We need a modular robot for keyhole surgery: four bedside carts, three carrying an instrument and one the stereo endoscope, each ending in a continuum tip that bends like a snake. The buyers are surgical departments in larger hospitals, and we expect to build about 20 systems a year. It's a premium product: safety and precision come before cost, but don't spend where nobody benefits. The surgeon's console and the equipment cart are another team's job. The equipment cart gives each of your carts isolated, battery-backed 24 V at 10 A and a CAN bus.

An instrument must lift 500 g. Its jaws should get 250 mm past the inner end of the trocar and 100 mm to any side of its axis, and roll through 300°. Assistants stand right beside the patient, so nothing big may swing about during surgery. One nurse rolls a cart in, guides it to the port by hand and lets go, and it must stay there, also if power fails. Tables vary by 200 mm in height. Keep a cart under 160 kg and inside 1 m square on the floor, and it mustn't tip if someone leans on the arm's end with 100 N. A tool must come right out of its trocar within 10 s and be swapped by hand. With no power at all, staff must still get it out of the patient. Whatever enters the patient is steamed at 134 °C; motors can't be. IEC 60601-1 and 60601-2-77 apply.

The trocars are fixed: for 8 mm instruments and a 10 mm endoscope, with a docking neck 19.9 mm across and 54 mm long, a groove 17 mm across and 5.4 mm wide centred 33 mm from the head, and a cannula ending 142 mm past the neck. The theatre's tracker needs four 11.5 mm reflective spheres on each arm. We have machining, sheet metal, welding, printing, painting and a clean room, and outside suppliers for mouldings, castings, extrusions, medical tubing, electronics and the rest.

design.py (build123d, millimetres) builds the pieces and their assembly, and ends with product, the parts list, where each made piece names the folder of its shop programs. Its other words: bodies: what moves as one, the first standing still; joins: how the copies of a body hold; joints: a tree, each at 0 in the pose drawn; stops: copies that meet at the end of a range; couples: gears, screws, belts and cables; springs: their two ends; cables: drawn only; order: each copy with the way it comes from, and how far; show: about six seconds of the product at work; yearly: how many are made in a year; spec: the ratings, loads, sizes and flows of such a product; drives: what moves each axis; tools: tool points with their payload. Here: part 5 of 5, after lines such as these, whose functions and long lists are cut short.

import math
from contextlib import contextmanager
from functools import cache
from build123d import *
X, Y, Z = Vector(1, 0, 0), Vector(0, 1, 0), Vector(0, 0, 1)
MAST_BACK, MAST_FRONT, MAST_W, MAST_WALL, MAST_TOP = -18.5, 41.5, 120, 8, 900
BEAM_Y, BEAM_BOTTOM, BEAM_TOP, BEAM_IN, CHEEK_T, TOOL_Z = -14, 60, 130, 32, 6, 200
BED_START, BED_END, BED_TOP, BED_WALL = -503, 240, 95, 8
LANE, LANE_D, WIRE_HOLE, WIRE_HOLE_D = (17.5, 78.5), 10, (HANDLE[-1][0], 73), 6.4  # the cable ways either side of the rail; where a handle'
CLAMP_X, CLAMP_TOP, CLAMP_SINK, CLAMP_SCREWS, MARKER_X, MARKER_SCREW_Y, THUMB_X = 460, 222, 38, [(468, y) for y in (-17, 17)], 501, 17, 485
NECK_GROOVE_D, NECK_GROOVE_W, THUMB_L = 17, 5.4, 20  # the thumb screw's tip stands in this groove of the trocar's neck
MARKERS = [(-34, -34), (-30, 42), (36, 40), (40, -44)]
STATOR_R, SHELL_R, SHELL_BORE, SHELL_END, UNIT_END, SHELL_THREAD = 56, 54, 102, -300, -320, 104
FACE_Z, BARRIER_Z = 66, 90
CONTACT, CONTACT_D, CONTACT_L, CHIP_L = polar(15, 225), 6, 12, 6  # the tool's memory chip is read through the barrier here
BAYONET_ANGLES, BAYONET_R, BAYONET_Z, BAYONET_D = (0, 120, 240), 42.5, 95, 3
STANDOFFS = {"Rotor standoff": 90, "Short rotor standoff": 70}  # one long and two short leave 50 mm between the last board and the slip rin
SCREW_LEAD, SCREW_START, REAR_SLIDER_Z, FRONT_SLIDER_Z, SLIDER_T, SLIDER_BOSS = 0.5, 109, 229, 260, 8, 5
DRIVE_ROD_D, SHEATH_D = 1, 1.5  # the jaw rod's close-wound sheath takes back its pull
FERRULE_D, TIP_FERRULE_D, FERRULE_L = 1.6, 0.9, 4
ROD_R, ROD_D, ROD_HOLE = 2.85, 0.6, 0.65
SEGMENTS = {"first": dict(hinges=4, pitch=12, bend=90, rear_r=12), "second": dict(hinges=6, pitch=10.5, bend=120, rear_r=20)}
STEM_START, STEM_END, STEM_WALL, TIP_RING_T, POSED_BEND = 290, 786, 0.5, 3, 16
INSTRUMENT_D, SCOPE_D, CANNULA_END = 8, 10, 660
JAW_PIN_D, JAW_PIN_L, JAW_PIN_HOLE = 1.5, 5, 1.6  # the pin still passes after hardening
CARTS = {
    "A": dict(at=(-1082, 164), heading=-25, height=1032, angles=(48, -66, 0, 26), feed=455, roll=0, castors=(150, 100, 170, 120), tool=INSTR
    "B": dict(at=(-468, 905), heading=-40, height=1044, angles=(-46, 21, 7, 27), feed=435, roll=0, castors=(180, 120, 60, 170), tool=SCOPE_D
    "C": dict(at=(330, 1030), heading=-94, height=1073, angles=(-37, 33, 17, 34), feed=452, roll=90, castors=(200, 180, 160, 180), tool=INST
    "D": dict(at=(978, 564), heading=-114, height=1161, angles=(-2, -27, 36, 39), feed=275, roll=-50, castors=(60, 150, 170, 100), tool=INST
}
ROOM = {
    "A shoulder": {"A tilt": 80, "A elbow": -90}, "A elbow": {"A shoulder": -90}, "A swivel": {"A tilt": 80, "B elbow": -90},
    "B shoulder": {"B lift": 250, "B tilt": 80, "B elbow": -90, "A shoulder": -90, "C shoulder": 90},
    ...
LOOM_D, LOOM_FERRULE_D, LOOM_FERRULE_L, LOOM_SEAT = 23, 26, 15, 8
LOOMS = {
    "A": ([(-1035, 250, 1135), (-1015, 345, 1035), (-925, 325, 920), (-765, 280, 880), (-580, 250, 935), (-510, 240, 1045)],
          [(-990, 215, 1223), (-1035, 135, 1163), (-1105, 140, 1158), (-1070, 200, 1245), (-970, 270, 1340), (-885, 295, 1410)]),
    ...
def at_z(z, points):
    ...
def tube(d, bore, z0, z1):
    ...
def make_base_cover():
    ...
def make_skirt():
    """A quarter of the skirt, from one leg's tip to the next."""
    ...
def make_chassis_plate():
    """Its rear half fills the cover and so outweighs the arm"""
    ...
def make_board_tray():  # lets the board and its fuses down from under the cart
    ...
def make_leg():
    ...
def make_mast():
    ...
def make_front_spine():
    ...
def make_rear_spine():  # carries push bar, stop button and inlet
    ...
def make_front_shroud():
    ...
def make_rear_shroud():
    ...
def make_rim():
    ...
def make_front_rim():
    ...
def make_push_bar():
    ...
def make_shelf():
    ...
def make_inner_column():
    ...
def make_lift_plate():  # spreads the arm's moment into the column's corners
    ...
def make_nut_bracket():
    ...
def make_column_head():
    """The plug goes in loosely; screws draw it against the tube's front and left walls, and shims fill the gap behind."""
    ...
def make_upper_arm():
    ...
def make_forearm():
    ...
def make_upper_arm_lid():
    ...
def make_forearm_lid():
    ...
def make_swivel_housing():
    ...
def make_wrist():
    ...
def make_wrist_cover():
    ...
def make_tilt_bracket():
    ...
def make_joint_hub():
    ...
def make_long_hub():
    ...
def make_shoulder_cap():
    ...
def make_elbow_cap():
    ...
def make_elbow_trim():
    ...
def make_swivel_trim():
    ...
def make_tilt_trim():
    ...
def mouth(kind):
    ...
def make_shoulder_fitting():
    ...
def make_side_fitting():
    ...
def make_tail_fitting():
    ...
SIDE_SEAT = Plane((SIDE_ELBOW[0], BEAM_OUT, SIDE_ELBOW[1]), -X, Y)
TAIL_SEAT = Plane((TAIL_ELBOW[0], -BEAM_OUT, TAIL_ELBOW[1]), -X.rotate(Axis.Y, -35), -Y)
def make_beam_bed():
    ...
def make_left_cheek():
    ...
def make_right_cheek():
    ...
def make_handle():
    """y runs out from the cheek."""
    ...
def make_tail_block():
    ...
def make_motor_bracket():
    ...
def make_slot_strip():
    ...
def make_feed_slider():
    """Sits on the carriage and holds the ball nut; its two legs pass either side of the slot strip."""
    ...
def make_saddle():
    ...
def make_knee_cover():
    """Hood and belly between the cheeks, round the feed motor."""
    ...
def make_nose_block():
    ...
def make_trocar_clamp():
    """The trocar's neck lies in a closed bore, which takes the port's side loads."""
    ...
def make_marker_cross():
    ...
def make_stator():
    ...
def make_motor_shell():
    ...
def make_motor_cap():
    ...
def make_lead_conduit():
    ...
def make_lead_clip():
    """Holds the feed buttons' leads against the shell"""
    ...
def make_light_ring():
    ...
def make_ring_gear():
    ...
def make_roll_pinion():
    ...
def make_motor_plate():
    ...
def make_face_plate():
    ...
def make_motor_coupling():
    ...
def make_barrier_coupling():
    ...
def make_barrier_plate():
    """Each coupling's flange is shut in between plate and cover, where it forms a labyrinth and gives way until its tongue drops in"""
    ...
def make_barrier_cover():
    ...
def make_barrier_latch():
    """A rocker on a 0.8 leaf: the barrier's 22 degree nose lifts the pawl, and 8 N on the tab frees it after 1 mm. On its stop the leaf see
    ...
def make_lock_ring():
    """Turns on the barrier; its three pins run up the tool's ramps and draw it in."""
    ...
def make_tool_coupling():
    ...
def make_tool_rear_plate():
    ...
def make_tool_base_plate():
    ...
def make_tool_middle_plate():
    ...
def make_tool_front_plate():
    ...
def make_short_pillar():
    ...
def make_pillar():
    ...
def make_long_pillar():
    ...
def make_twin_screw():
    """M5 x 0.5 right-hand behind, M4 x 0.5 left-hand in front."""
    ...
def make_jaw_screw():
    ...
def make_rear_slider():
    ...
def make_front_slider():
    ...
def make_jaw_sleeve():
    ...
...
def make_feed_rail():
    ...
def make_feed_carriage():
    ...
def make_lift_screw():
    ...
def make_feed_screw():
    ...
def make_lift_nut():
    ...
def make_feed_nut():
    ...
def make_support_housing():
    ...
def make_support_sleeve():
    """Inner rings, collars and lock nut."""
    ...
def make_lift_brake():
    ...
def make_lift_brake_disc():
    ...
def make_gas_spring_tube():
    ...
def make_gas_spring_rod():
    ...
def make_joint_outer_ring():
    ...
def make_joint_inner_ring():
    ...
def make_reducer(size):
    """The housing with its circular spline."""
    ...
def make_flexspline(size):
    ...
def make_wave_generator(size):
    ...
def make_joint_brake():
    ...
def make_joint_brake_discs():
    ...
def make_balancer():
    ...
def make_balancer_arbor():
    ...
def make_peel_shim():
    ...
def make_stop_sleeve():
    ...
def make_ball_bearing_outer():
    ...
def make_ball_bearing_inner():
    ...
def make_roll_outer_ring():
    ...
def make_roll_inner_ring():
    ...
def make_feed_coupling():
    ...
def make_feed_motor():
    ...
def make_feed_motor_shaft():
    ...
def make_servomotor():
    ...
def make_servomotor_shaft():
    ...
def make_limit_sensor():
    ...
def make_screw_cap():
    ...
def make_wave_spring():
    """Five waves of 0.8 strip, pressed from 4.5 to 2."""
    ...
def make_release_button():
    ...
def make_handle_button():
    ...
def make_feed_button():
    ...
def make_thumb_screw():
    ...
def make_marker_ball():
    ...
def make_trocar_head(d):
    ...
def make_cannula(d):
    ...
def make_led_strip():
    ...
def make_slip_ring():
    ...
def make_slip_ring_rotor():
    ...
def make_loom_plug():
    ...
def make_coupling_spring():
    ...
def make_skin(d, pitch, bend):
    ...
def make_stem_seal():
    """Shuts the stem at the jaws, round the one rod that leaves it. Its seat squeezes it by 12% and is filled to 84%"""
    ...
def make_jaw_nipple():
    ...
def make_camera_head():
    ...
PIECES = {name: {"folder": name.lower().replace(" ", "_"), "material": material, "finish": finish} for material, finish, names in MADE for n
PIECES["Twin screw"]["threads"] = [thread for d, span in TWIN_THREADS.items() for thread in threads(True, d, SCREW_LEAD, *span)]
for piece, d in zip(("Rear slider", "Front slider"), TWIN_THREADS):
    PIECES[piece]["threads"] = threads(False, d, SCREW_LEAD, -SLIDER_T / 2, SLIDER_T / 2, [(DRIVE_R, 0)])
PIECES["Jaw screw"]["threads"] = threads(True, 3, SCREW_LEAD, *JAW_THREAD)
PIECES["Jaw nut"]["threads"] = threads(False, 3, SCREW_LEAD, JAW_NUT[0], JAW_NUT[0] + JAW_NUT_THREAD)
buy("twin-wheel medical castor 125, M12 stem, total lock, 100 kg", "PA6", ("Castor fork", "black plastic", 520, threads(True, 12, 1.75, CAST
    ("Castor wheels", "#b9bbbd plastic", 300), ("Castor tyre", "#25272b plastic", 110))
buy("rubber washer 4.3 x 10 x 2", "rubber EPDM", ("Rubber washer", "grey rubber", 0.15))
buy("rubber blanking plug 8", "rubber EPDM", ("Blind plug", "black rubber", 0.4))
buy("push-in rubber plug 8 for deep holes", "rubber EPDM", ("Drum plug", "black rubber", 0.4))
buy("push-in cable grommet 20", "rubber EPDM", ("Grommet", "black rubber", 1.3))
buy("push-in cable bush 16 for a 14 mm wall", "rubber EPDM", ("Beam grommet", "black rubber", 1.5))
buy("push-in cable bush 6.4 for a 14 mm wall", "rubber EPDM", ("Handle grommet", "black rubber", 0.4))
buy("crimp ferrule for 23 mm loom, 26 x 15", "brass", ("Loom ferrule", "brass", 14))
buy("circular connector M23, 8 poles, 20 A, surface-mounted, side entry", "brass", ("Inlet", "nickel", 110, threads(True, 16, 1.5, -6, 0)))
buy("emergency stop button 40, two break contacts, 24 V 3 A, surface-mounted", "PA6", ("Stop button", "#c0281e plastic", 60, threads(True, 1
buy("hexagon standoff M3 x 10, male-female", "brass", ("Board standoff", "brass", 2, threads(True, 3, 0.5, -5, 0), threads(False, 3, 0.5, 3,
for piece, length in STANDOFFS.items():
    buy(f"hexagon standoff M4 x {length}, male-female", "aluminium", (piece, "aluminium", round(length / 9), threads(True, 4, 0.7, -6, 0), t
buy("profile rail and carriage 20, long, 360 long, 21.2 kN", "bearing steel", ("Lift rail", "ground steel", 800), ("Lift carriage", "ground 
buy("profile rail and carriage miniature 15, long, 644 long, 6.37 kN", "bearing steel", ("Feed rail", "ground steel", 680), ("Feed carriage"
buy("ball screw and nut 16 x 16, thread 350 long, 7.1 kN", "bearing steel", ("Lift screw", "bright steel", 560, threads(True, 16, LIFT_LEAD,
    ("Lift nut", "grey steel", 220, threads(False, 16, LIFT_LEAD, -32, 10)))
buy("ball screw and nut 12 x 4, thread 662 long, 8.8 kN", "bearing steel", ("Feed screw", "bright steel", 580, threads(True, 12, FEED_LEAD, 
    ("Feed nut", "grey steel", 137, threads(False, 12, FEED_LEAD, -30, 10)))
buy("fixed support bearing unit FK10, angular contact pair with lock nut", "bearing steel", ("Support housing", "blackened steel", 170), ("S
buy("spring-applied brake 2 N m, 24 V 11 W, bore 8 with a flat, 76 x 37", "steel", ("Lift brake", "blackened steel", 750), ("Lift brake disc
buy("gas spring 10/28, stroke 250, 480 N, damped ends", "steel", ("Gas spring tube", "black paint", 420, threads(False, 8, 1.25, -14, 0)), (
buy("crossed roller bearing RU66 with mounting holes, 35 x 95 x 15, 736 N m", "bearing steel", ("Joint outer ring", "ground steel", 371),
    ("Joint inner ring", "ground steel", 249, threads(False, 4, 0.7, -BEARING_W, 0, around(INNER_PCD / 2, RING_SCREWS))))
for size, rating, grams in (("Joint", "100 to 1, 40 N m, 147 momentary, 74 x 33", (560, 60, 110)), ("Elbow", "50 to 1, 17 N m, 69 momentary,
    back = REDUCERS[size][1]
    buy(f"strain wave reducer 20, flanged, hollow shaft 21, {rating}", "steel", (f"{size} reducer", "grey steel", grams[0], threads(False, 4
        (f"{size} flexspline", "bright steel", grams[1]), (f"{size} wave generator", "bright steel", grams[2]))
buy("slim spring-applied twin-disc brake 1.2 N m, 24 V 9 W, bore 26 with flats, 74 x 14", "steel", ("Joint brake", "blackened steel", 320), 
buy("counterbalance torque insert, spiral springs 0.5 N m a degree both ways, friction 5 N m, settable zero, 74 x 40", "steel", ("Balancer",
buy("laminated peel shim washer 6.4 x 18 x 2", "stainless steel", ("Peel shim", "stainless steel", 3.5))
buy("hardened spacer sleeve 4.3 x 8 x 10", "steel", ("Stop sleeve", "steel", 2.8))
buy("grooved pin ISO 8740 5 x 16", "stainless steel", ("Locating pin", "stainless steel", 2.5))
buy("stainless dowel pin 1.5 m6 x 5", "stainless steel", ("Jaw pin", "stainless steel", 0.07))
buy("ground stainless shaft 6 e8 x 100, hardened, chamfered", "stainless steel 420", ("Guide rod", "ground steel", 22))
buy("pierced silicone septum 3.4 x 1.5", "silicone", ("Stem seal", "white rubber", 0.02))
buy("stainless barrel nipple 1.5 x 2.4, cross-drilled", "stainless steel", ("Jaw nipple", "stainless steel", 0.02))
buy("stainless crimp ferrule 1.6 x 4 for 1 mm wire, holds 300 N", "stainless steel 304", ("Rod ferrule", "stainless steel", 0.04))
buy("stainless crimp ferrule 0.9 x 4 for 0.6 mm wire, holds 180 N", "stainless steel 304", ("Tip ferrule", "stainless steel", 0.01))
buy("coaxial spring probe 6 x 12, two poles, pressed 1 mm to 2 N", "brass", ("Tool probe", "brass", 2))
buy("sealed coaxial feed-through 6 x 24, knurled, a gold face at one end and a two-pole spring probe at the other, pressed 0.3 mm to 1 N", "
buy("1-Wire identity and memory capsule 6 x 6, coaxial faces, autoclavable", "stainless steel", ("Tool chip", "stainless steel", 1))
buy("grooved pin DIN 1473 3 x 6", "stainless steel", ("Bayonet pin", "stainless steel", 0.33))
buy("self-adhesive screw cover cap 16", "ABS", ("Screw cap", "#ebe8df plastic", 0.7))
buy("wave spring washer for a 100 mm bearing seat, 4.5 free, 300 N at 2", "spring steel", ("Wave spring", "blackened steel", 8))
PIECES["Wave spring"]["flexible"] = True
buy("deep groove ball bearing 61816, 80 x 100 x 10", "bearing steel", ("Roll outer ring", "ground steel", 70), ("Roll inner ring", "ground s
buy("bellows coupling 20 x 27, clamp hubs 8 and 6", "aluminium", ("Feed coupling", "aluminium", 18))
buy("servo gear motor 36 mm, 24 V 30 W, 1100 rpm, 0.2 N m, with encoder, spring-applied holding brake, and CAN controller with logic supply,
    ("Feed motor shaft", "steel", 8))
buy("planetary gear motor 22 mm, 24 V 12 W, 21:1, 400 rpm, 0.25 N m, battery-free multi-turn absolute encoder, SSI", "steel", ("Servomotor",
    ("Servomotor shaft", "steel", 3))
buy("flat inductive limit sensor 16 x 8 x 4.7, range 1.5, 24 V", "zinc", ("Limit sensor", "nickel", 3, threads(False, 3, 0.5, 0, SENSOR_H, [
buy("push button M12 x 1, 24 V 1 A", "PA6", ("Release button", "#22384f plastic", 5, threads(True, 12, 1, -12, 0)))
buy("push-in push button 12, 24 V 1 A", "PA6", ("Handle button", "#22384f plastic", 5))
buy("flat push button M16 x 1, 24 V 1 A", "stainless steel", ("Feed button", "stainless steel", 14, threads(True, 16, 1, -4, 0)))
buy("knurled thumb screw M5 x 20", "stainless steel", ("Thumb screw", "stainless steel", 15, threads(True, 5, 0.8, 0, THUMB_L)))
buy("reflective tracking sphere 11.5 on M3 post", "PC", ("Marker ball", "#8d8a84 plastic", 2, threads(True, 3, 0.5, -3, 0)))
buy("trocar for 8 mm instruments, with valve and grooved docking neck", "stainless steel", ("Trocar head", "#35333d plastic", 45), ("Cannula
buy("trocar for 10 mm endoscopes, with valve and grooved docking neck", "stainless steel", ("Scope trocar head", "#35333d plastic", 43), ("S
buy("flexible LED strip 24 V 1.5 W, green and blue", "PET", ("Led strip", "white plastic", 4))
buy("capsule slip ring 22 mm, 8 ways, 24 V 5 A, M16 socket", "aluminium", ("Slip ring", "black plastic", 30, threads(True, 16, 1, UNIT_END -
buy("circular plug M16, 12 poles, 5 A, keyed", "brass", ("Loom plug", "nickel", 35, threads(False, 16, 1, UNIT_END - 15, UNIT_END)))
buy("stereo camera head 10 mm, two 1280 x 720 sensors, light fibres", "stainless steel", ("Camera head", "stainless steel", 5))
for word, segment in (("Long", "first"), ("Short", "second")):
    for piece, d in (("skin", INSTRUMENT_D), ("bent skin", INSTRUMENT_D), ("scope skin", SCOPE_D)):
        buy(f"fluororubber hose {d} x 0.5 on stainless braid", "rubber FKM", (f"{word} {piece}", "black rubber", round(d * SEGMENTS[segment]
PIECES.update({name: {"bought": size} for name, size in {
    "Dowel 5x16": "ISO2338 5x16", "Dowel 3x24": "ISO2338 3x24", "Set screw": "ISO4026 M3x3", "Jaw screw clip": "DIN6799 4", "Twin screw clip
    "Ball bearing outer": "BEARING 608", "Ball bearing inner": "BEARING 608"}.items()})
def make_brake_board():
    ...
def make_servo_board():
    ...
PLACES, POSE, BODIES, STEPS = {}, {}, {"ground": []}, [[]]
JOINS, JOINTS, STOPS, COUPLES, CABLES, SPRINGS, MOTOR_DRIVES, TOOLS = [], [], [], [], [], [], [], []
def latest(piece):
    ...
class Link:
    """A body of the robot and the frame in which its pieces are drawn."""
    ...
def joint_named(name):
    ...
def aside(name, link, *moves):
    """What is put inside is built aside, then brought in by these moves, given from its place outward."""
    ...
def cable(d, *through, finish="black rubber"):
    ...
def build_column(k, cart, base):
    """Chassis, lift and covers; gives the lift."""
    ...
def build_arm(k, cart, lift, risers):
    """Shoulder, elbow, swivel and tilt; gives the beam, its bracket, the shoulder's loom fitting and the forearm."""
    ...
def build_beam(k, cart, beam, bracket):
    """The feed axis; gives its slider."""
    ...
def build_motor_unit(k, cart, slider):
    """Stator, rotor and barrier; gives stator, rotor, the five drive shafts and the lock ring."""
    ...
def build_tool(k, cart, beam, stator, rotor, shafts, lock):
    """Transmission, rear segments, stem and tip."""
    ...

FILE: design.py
def build_cart(k, cart):
    base = Link("ground", Pos(*cart["at"], 0) * Rot(0, 0, cart["heading"]))
    with aside(f"cart {k}", base, Z * 2000):
        lift, risers = build_column(k, cart, base)
        beam, bracket, elbow, fore = build_arm(k, cart, lift, risers)
        slider = build_beam(k, cart, beam, bracket)
        stator, *drive = build_motor_unit(k, cart, slider)
        build_tool(k, cart, beam, stator, *drive)
        beam.screws(5, 16, at_z(CLAMP_TOP - CLAMP_SINK, CLAMP_SCREWS), Z)
        cross = beam * Pos(MARKER_X, 0, CLAMP_TOP)
        cross.put("Marker cross", Z)
        cross.screws(4, 10, [(0, s * MARKER_SCREW_Y, 3) for s in (-1, 1)], Z, "ISO7380")
        cross.several("Marker ball", at_z(3, MARKERS), Z)
        beam.several("Thumb screw", [(THUMB_X, 0, TOOL_Z + NECK_GROOVE_D / 2)], Z)
        # The looms' ferrules are bonded into the fittings' collars, which takes the pull off their cores
        fittings = {"shoulder": elbow, "side": beam * SIDE_SEAT, "tail": beam * TAIL_SEAT}
        ends = [link * mouth(kind) for kind, link in fittings.items()]
        for kind, end in zip(fittings, ends):
            end.put("Loom ferrule", Z, 20, glue=latest(f"{kind.capitalize()} fitting"))
    for start, end, carrier, points in ((ends[0], ends[1], fore, LOOMS[k][0]), (ends[2], stator * Plane((0, 0, UNIT_END - 30), z_dir=-Z), beam, LOOMS[k][1])):
        line = [Vector(p) for p in (start.point(), *points, end.point())]
        cable(LOOM_D, start.via((0, 0, 0), Z), *([carrier.body, list(p), list((b - a).normalized())] for a, p, b in zip(line, line[1:], line[2:])), end.via((0, 0, 0), -Z), finish="#c9c6b8 plastic")


def bends(k, first_pitch, first_yaw, second_pitch, second_yaw):
    """Turns of the four twin screws, in degrees, for these bends of the two segments."""
    sums = {"first pitch": first_pitch, "first yaw": first_yaw, "second pitch": -first_pitch - second_pitch, "second yaw": -first_yaw - second_yaw}
    return {f"{k} {name}": round(math.radians(bend) * ROD_R * 360 / SCREW_LEAD) for name, bend in sums.items()}


for letter, stance in CARTS.items():
    build_cart(letter, stance)
for swung, settings in ROOM.items():
    joint_named(swung)["after"] = {name: value - POSE[name] for name, value in settings.items()}

if __name__ == "__main__":
    def copies(name, piece):
        return [at * piece for at in PLACES[name]]

    assembly = Compound(children=[
        *copies("Base cover", make_base_cover()),  # Base cover
        *copies("Rim", make_rim()),  # Rim
        *copies("Front rim", make_front_rim()),  # Front rim
        *copies("Shoulder cap", make_shoulder_cap()),  # Shoulder cap
        *copies("Elbow cap", make_elbow_cap()),  # Elbow cap
        *copies("Wrist cover", make_wrist_cover()),  # Wrist cover
        *copies("Handle", make_handle()),  # Handle
        *copies("Knee cover", make_knee_cover()),  # Knee cover
        *copies("Tool sleeve", make_tool_sleeve()),  # Tool sleeve
        *copies("Tool cone", make_tool_cone()),  # Tool cone
        *copies("Scope cone", make_scope_cone()),  # Scope cone
        *copies("Cable nipple", make_cable_nipple()),  # Cable nipple
        *copies("Front shroud", make_front_shroud()),  # Front shroud
        *copies("Rear shroud", make_rear_shroud()),  # Rear shroud
        *copies("Shoulder fitting", make_shoulder_fitting()),  # Shoulder fitting
        *copies("Side fitting", make_side_fitting()),  # Side fitting
        *copies("Tail fitting", make_tail_fitting()),  # Tail fitting
        *copies("Elbow trim", make_elbow_trim()),  # Elbow trim
        *copies("Swivel trim", make_swivel_trim()),  # Swivel trim
        *copies("Tilt trim", make_tilt_trim()),  # Tilt trim
        *copies("Light ring", make_light_ring()),  # Light ring
        *copies("Skirt", make_skirt()),  # Skirt
        *copies("Upper arm lid", make_upper_arm_lid()),  # Upper arm lid
        *copies("Forearm lid", make_forearm_lid()),  # Forearm lid
        *copies("Marker cross", make_marker_cross()),  # Marker cross
        *copies("Chassis plate", make_chassis_plate()),  # Chassis plate
        *copies("Leg", make_leg()),  # Leg
        *copies("Mast", make_mast()),  # Mast
        *copies("Front spine", make_front_spine()),  # Front spine
        *copies("Rear spine", make_rear_spine()),  # Rear spine
        *copies("Push bar", make_push_bar()),  # Push bar
        *copies("Inner column", make_inner_column()),  # Inner column
        *copies("Column head", make_column_head()),  # Column head
        *copies("Upper arm", make_upper_arm()),  # Upper arm
        *copies("Forearm", make_forearm()),  # Forearm
        *copies("Swivel housing", make_swivel_housing()),  # Swivel housing
        *copies("Wrist", make_wrist()),  # Wrist
        *copies("Tilt bracket", make_tilt_bracket()),  # Tilt bracket
        *copies("Beam bed", make_beam_bed()),  # Beam bed
        *copies("Left cheek", make_left_cheek()),  # Left cheek
        *copies("Right cheek", make_right_cheek()),  # Right cheek
        *copies("Tail block", make_tail_block()),  # Tail block
        *copies("Nose block", make_nose_block()),  # Nose block
        *copies("Trocar clamp", make_trocar_clamp()),  # Trocar clamp
        *copies("Shelf", make_shelf()),  # Shelf
        *copies("Lift plate", make_lift_plate()),  # Lift plate
        *copies("Nut bracket", make_nut_bracket()),  # Nut bracket
        *copies("Motor bracket", make_motor_bracket()),  # Motor bracket
        *copies("Feed slider", make_feed_slider()),  # Feed slider
        *copies("Saddle", make_saddle()),  # Saddle
        *copies("Stator", make_stator()),  # Stator
        *copies("Motor shell", make_motor_shell()),  # Motor shell
        *copies("Motor cap", make_motor_cap()),  # Motor cap
        *copies("Lead clip", make_lead_clip()),  # Lead clip
        *copies("Lead conduit", make_lead_conduit()),  # Lead conduit
        *copies("Motor plate", make_motor_plate()),  # Motor plate
        *copies("Face plate", make_face_plate()),  # Face plate
        *copies("Tool rear plate", make_tool_rear_plate()),  # Tool rear plate
        *copies("Tool middle plate", make_tool_middle_plate()),  # Tool middle plate
        *copies("Tool front plate", make_tool_front_plate()),  # Tool front plate
        *copies("Joint hub", make_joint_hub()),  # Joint hub
        *copies("Long hub", make_long_hub()),  # Long hub
        *copies("Ring gear", make_ring_gear()),  # Ring gear
        *copies("Roll pinion", make_roll_pinion()),  # Roll pinion
        *copies("Barrier plate", make_barrier_plate()),  # Barrier plate
        *copies("Barrier cover", make_barrier_cover()),  # Barrier cover
        *copies("Barrier latch", make_barrier_latch()),  # Barrier latch
        *copies("Lock ring", make_lock_ring()),  # Lock ring
        *copies("Barrier coupling", make_barrier_coupling()),  # Barrier coupling
        *copies("Motor coupling", make_motor_coupling()),  # Motor coupling
        *copies("Tool coupling", make_tool_coupling()),  # Tool coupling
        *copies("Pillar", make_pillar()),  # Pillar
        *copies("Short pillar", make_short_pillar()),  # Short pillar
        *copies("Long pillar", make_long_pillar()),  # Long pillar
        *copies("Twin screw", make_twin_screw()),  # Twin screw
        *copies("Jaw screw", make_jaw_screw()),  # Jaw screw
        *copies("Jaw sleeve", make_jaw_sleeve()),  # Jaw sleeve
        *copies("Stem holder", make_stem_holder()),  # Stem holder
        *copies("Scope stem holder", make_scope_stem_holder()),  # Scope stem holder
        *copies("Guide bush", make_guide_bush()),  # Guide bush
        *copies("Inner rear ring", make_inner_rear_ring()),  # Inner rear ring
        *copies("Outer rear ring", make_outer_rear_ring()),  # Outer rear ring
        *copies("Inner spacer ring", make_inner_spacer_ring()),  # Inner spacer ring
        *copies("Outer spacer ring", make_outer_spacer_ring()),  # Outer spacer ring
        *copies("Spacer spring", make_spacer_spring()),  # Spacer spring
        *copies("Tip ring", make_tip_ring()),  # Tip ring
        *copies("Scope tip ring", make_scope_tip_ring()),  # Scope tip ring
        *copies("Fixed jaw", make_fixed_jaw()),  # Fixed jaw
        *copies("Moving jaw", make_moving_jaw()),  # Moving jaw
        *copies("Slot strip", make_slot_strip()),  # Slot strip
        *copies("Inner guide tube", make_inner_guide_tube()),  # Inner guide tube
        *copies("Outer guide tube", make_outer_guide_tube()),  # Outer guide tube
        *copies("Drive tube", make_drive_tube()),  # Drive tube
        *copies("Rear push tube", make_rear_push_tube()),  # Rear push tube
        *copies("Front push tube", make_front_push_tube()),  # Front push tube
        *copies("Holder core", make_holder_core()),  # Holder core
        *copies("Stem core", make_stem_core()),  # Stem core
        *copies("Scope stem core", make_scope_stem_core()),  # Scope stem core
        *copies("Coupling spring", make_coupling_spring()),  # Coupling spring
        *copies("Stem", make_stem()),  # Stem
        *copies("Scope stem", make_scope_stem()),  # Scope stem
        *copies("Rigid link", make_rigid_link()),  # Rigid link
        *copies("Scope rigid link", make_scope_rigid_link()),  # Scope rigid link
        *copies("Tool base plate", make_tool_base_plate()),  # Tool base plate
        *copies("Rear slider", make_rear_slider()),  # Rear slider
        *copies("Front slider", make_front_slider()),  # Front slider
        *copies("Jaw nut", make_jaw_nut()),  # Jaw nut
        *copies("Sheath stop", make_sheath_stop()),  # Sheath stop
        *copies("Brake board", make_brake_board()),  # Brake board
        *copies("Servo board", make_servo_board()),  # Servo board
        *copies("Board tray", make_board_tray()),  # Board tray
        *copies("Castor fork", make_castor_fork()),  # Castor fork
        *copies("Castor wheels", make_castor_wheels()),  # Castor wheels
        *copies("Castor tyre", make_castor_tyre()),  # Castor tyre
        *copies("Rubber washer", make_rubber_washer()),  # Rubber washer
        *copies("Blind plug", make_blind_plug()),  # Blind plug
        *copies("Grommet", make_grommet(20, MAST_WALL, 25)),  # Grommet
        *copies("Beam grommet", make_grommet(16, CHEEK_T + BED_WALL, 17.6)),  # Beam grommet
        *copies("Handle grommet", make_grommet(WIRE_HOLE_D, CHEEK_T + BED_WALL, 8)),  # Handle grommet
        *copies("Drum plug", make_drum_plug()),  # Drum plug
        *copies("Loom ferrule", tube(LOOM_FERRULE_D, LOOM_D + 0.2, -LOOM_SEAT, LOOM_FERRULE_L - LOOM_SEAT)),  # Loom ferrule
        *copies("Inlet", make_inlet()),  # Inlet
        *copies("Stop button", make_stop_button()),  # Stop button
        *copies("Board standoff", make_standoff(3, 5.5, 10, 5)),  # Board standoff
        *copies("Rotor standoff", make_standoff(4, 7, STANDOFFS["Rotor standoff"], 6)),  # Rotor standoff
        *copies("Short rotor standoff", make_standoff(4, 7, STANDOFFS["Short rotor standoff"], 6)),  # Short rotor standoff
        *copies("Lift rail", make_lift_rail()),  # Lift rail
        *copies("Lift carriage", make_lift_carriage()),  # Lift carriage
        *copies("Feed rail", make_feed_rail()),  # Feed rail
        *copies("Feed carriage", make_feed_carriage()),  # Feed carriage
        *copies("Lift screw", make_lift_screw()),  # Lift screw
        *copies("Lift nut", make_lift_nut()),  # Lift nut
        *copies("Feed screw", make_feed_screw()),  # Feed screw
        *copies("Feed nut", make_feed_nut()),  # Feed nut
        *copies("Support housing", make_support_housing()),  # Support housing
        *copies("Support sleeve", make_support_sleeve()),  # Support sleeve
        *copies("Lift brake", make_lift_brake()),  # Lift brake
        *copies("Lift brake disc", make_lift_brake_disc()),  # Lift brake disc
        *copies("Gas spring tube", make_gas_spring_tube()),  # Gas spring tube
        *copies("Gas spring rod", make_gas_spring_rod()),  # Gas spring rod
        *copies("Joint outer ring", make_joint_outer_ring()),  # Joint outer ring
        *copies("Joint inner ring", make_joint_inner_ring()),  # Joint inner ring
        *copies("Joint brake", make_joint_brake()),  # Joint brake
        *copies("Joint brake discs", make_joint_brake_discs()),  # Joint brake discs
        *copies("Joint reducer", make_reducer("Joint")),  # Joint reducer
        *copies("Joint flexspline", make_flexspline("Joint")),  # Joint flexspline
        *copies("Joint wave generator", make_wave_generator("Joint")),  # Joint wave generator
        *copies("Elbow reducer", make_reducer("Elbow")),  # Elbow reducer
        *copies("Elbow flexspline", make_flexspline("Elbow")),  # Elbow flexspline
        *copies("Elbow wave generator", make_wave_generator("Elbow")),  # Elbow wave generator
        *copies("Stop sleeve", make_stop_sleeve()),  # Stop sleeve
        *copies("Balancer", make_balancer()),  # Balancer
        *copies("Balancer arbor", make_balancer_arbor()),  # Balancer arbor
        *copies("Peel shim", make_peel_shim()),  # Peel shim
        *copies("Screw cap", make_screw_cap()),  # Screw cap
        *copies("Wave spring", make_wave_spring()),  # Wave spring
        *copies("Locating pin", make_dowel(5, 16)),  # Locating pin
        *copies("Jaw pin", make_dowel(JAW_PIN_D, JAW_PIN_L)),  # Jaw pin
        *copies("Guide rod", make_guide_rod()),  # Guide rod
        *copies("Tool probe", tube(CONTACT_D, 0, FACE_Z - CONTACT_L, FACE_Z)),  # Tool probe
        *copies("Feed-through", tube(CONTACT_D + 0.08, 0, FACE_Z, BARRIER_Z)),  # Feed-through
        *copies("Tool chip", tube(CONTACT_D, 0, BARRIER_Z, BARRIER_Z + CHIP_L)),  # Tool chip
        *copies("Tip ferrule", tube(TIP_FERRULE_D, ROD_D, 0, FERRULE_L)),  # Tip ferrule
        *copies("Jaw nipple", make_jaw_nipple()),  # Jaw nipple
        *copies("Rod ferrule", tube(FERRULE_D, DRIVE_ROD_D + 0.05, 0, FERRULE_L)),  # Rod ferrule
        *copies("Bayonet pin", make_dowel(BAYONET_D, 6)),  # Bayonet pin
        *copies("Stem seal", make_stem_seal()),  # Stem seal
        *copies("Roll outer ring", make_roll_outer_ring()),  # Roll outer ring
        *copies("Roll inner ring", make_roll_inner_ring()),  # Roll inner ring
        *copies("Feed coupling", make_feed_coupling()),  # Feed coupling
        *copies("Feed motor", make_feed_motor()),  # Feed motor
        *copies("Feed motor shaft", make_feed_motor_shaft()),  # Feed motor shaft
        *copies("Servomotor", make_servomotor()),  # Servomotor
        *copies("Servomotor shaft", make_servomotor_shaft()),  # Servomotor shaft
        *copies("Limit sensor", make_limit_sensor()),  # Limit sensor
        *copies("Release button", make_release_button()),  # Release button
        *copies("Handle button", make_handle_button()),  # Handle button
        *copies("Feed button", make_feed_button()),  # Feed button
        *copies("Thumb screw", make_thumb_screw()),  # Thumb screw
        *copies("Marker ball", make_marker_ball()),  # Marker ball
        *copies("Trocar head", make_trocar_head(INSTRUMENT_D)),  # Trocar head

        *copies("Cannula", make_cannula(INSTRUMENT_D)),  # Cannula
        *copies("Scope trocar head", make_trocar_head(SCOPE_D)),  # Scope trocar head
        *copies("Scope cannula", make_cannula(SCOPE_D)),  # Scope cannula
        *copies("Led strip", make_led_strip()),  # Led strip
        *copies("Slip ring", make_slip_ring()),  # Slip ring
        *copies("Slip ring rotor", make_slip_ring_rotor()),  # Slip ring rotor
        *copies("Loom plug", make_loom_plug()),  # Loom plug
        *copies("Camera head", make_camera_head()),  # Camera head
        *copies("Short skin", make_skin(INSTRUMENT_D, SEGMENTS["second"]["pitch"], 0)),  # Short skin
        *copies("Long skin", make_skin(INSTRUMENT_D, SEGMENTS["first"]["pitch"], 0)),  # Long skin
        *copies("Short bent skin", make_skin(INSTRUMENT_D, SEGMENTS["second"]["pitch"], POSED_BEND)),  # Short bent skin
        *copies("Long bent skin", make_skin(INSTRUMENT_D, SEGMENTS["first"]["pitch"], POSED_BEND)),  # Long bent skin
        *copies("Short scope skin", make_skin(SCOPE_D, SEGMENTS["second"]["pitch"], 0)),  # Short scope skin
        *copies("Long scope skin", make_skin(SCOPE_D, SEGMENTS["first"]["pitch"], 0)),  # Long scope skin
        *copies("Dowel 5x16", make_dowel(5, 16)),  # Dowel 5x16
        *copies("Dowel 3x24", make_dowel(3, 24)),  # Dowel 3x24
        *copies("Set screw", tube(3, 0, -3, 0)),  # Set screw
        *copies("Jaw screw clip", make_e_clip(4, 9.3, 0.7)),  # Jaw screw clip
        *copies("Twin screw clip", make_e_clip(2.3, 6.3, 0.6)),  # Twin screw clip
        *copies("Ball bearing outer", make_ball_bearing_outer()),  # Ball bearing outer
        *copies("Ball bearing inner", make_ball_bearing_inner()),  # Ball bearing inner
        *copies("Cap screw M4x16", make_screw("ISO4762", 4, 16)),  # Cap screw M4x16
        *copies("Cap screw M5x20", make_screw("ISO4762", 5, 20)),  # Cap screw M5x20
        *copies("Cap screw M4x40", make_screw("ISO4762", 4, 40)),  # Cap screw M4x40
        *copies("Cap screw M5x16", make_screw("ISO4762", 5, 16)),  # Cap screw M5x16
        *copies("Cap screw M5x30", make_screw("ISO4762", 5, 30)),  # Cap screw M5x30
        *copies("Button screw M5x12", make_screw("ISO7380", 5, 12)),  # Button screw M5x12
        *copies("Button screw M5x16", make_screw("ISO7380", 5, 16)),  # Button screw M5x16
        *copies("Cap screw M8x25", make_screw("ISO4762", 8, 25)),  # Cap screw M8x25
        *copies("Cap screw M3x8", make_screw("ISO4762", 3, 8)),  # Cap screw M3x8
        *copies("Button screw M4x12", make_screw("ISO7380", 4, 12)),  # Button screw M4x12
        *copies("Button screw M4x16", make_screw("ISO7380", 4, 16)),  # Button screw M4x16
        *copies("Button screw M4x8", make_screw("ISO7380", 4, 8)),  # Button screw M4x8
        *copies("Cap screw M6x25", make_screw("ISO4762", 6, 25)),  # Cap screw M6x25
        *copies("Cap screw M4x25", make_screw("ISO4762", 4, 25)),  # Cap screw M4x25
        *copies("Button screw M4x35", make_screw("ISO7380", 4, 35)),  # Button screw M4x35
        *copies("Cap screw M4x20", make_screw("ISO4762", 4, 20)),  # Cap screw M4x20
        *copies("Cap screw M6x30", make_screw("ISO4762", 6, 30)),  # Cap screw M6x30
        *copies("Cap screw M6x60", make_screw("ISO4762", 6, 60)),  # Cap screw M6x60
        *copies("Cap screw M3x12", make_screw("ISO4762", 3, 12)),  # Cap screw M3x12
        *copies("Button screw M3x8", make_screw("ISO7380", 3, 8)),  # Button screw M3x8
        *copies("Button screw M3x10", make_screw("ISO7380", 3, 10)),  # Button screw M3x10
        *copies("Tapping screw 3.5x13", make_screw("TAPPING", 3.5, 13)),  # Tapping screw 3.5x13
        *copies("Cap screw M4x12", make_screw("ISO4762", 4, 12)),  # Cap screw M4x12
        *copies("Button screw M4x6", make_screw("ISO7380", 4, 6)),  # Button screw M4x6
        *copies("Button screw M4x10", make_screw("ISO7380", 4, 10)),  # Button screw M4x10
        *copies("Cap screw M2.5x8", make_screw("ISO4762", 2.5, 8)),  # Cap screw M2.5x8
        *copies("Cap screw M3x16", make_screw("ISO4762", 3, 16)),  # Cap screw M3x16
    ])

# Supply: the equipment cart's isolated, battery-backed 24 V, 10 A (40 A into a fault) and a CAN bus of its own enter each cart at its inlet and reach the brake board by a 6 mm cable.
#   The bus ends in 120 ohms in the equipment cart and on the first servo board, the only one with its jumper fitted. Every controller has a crystal.
#   24 V motors, 5.5 A rated and 9 A for a second, behind a 7.5 A fuse and two relays in series, each with its own contact of the stop button; no core is under 0.75 mm2 ETFE.
#   24 V logic and brakes, 2.4 A, behind a 3 A fuse; the stop leaves it on. From it, 0.5 A guards the brake board's own logic and the stop loop,
#   and 1 A guards all logic in the arm (0.4 A), with its 0.14 mm2 cores and its buttons. Each board makes its own 3.3 V, 0.1 A, so encoders and buttons stay alive.
#   The brakes, 2 A, are fed through a relay that only the handles' buttons close, by a core of their own, while the motors rest.
#   Lift brake (0.5 A) and four joint brakes (0.38 A each): one transistor output each, by 3 mm leads (2 x 0.34 mm2) through the mast and the hollow hubs.
#   Main cable (7 mm: 2 x 1.5 mm2, logic, release and bus): mast, shoulder hub, arm loom, beam, to the terminals of the feed motor's own controller (3 A peak).
#   That reads the limit sensors and the two feed buttons, drives the light's two colours, and stops at 60 N over the carriage's weight.
#   The knee's two buttons are in series: pinched together, they have the motor draw the tool back. No button opens the feed's brake; it hangs on the motors' rail, and lifts only while the motor holds.
#   The second loom goes on from there to the light, the feed buttons and the slip ring (6 A peak, two ways a pole), and a 5 mm cable (2 x 0.75 and 3 x 0.34 mm2) from that to the rotor's boards.
#   Three servo boards in the rotor: two bridges each (0.6 A rated, 1 A peak a motor) behind a 2.5 A fuse, with the absolute encoders' inputs, by one 3 mm cable a motor.
#   The first also reads the tool's chip, which answers only when the tool is locked home. It holds the tool's kind, its screws' last positions, and the measured currents
#   at which the bridges hold the jaw rod to 100 N, the first segment's drive rods to 150 N and the second's to 110 N.
#   At each insertion the tip is zeroed in the cannula: every twin screw turns both ways until the tip bears on the bore, and the middle is straight; the jaws' zero is shut.
# With no power at all: a key through the sleeve's slot frees the jaws, one through the cone straightens the tip, one through the tail block winds the feed back,
# and with its two screws out the trocar's clamp comes off the nose.
product = {
    "name": "Modular continuum surgical robot, four bedside carts",
    "yearly": 20,
    "pieces": {name: PIECES[name] for name in PLACES},
    "bodies": BODIES, "joins": JOINS, "joints": JOINTS, "stops": STOPS, "couples": COUPLES, "springs": SPRINGS, "cables": CABLES,
    "drives": MOTOR_DRIVES, "tools": TOOLS, "order": STEPS[0],
    "show": [
        {"move": {"D lift": 70, "D shoulder": 12, "D elbow": 18, "D swivel": -20, "D tilt": -8, "B feed": 20}, "seconds": 0.9},
        {"move": {"D lift": 0, "D shoulder": 0, "D elbow": 0, "D swivel": 0, "D tilt": 0, **bends("B", -25, 0, 0, 0)}, "seconds": 0.9},
        {"move": {"D feed": 176, "A feed": 15, "C feed": 10, "A jaws": -1200, "C jaws": -1200, **bends("B", -40, 0, 50, 0)}, "seconds": 1},
        {"move": {"D jaws": -1200, **bends("A", 15, -25, 40, 30), **bends("C", -20, 20, 30, -35), **bends("D", 30, 0, -55, 20)}, "seconds": 1},
        {"move": {"A jaws": 0, "C jaws": 0, "D jaws": 0, "D roll": 180, "C roll": -40, "A roll": 30}, "seconds": 1.2},
        {"move": {"A roll": 0, "C roll": 0, **{name: 0 for k in CARTS for name in bends(k, 0, 0, 0, 0)}}, "seconds": 1},
    ],
    "spec": {"grams": 125000 * len(CARTS), "volts": 24},
}
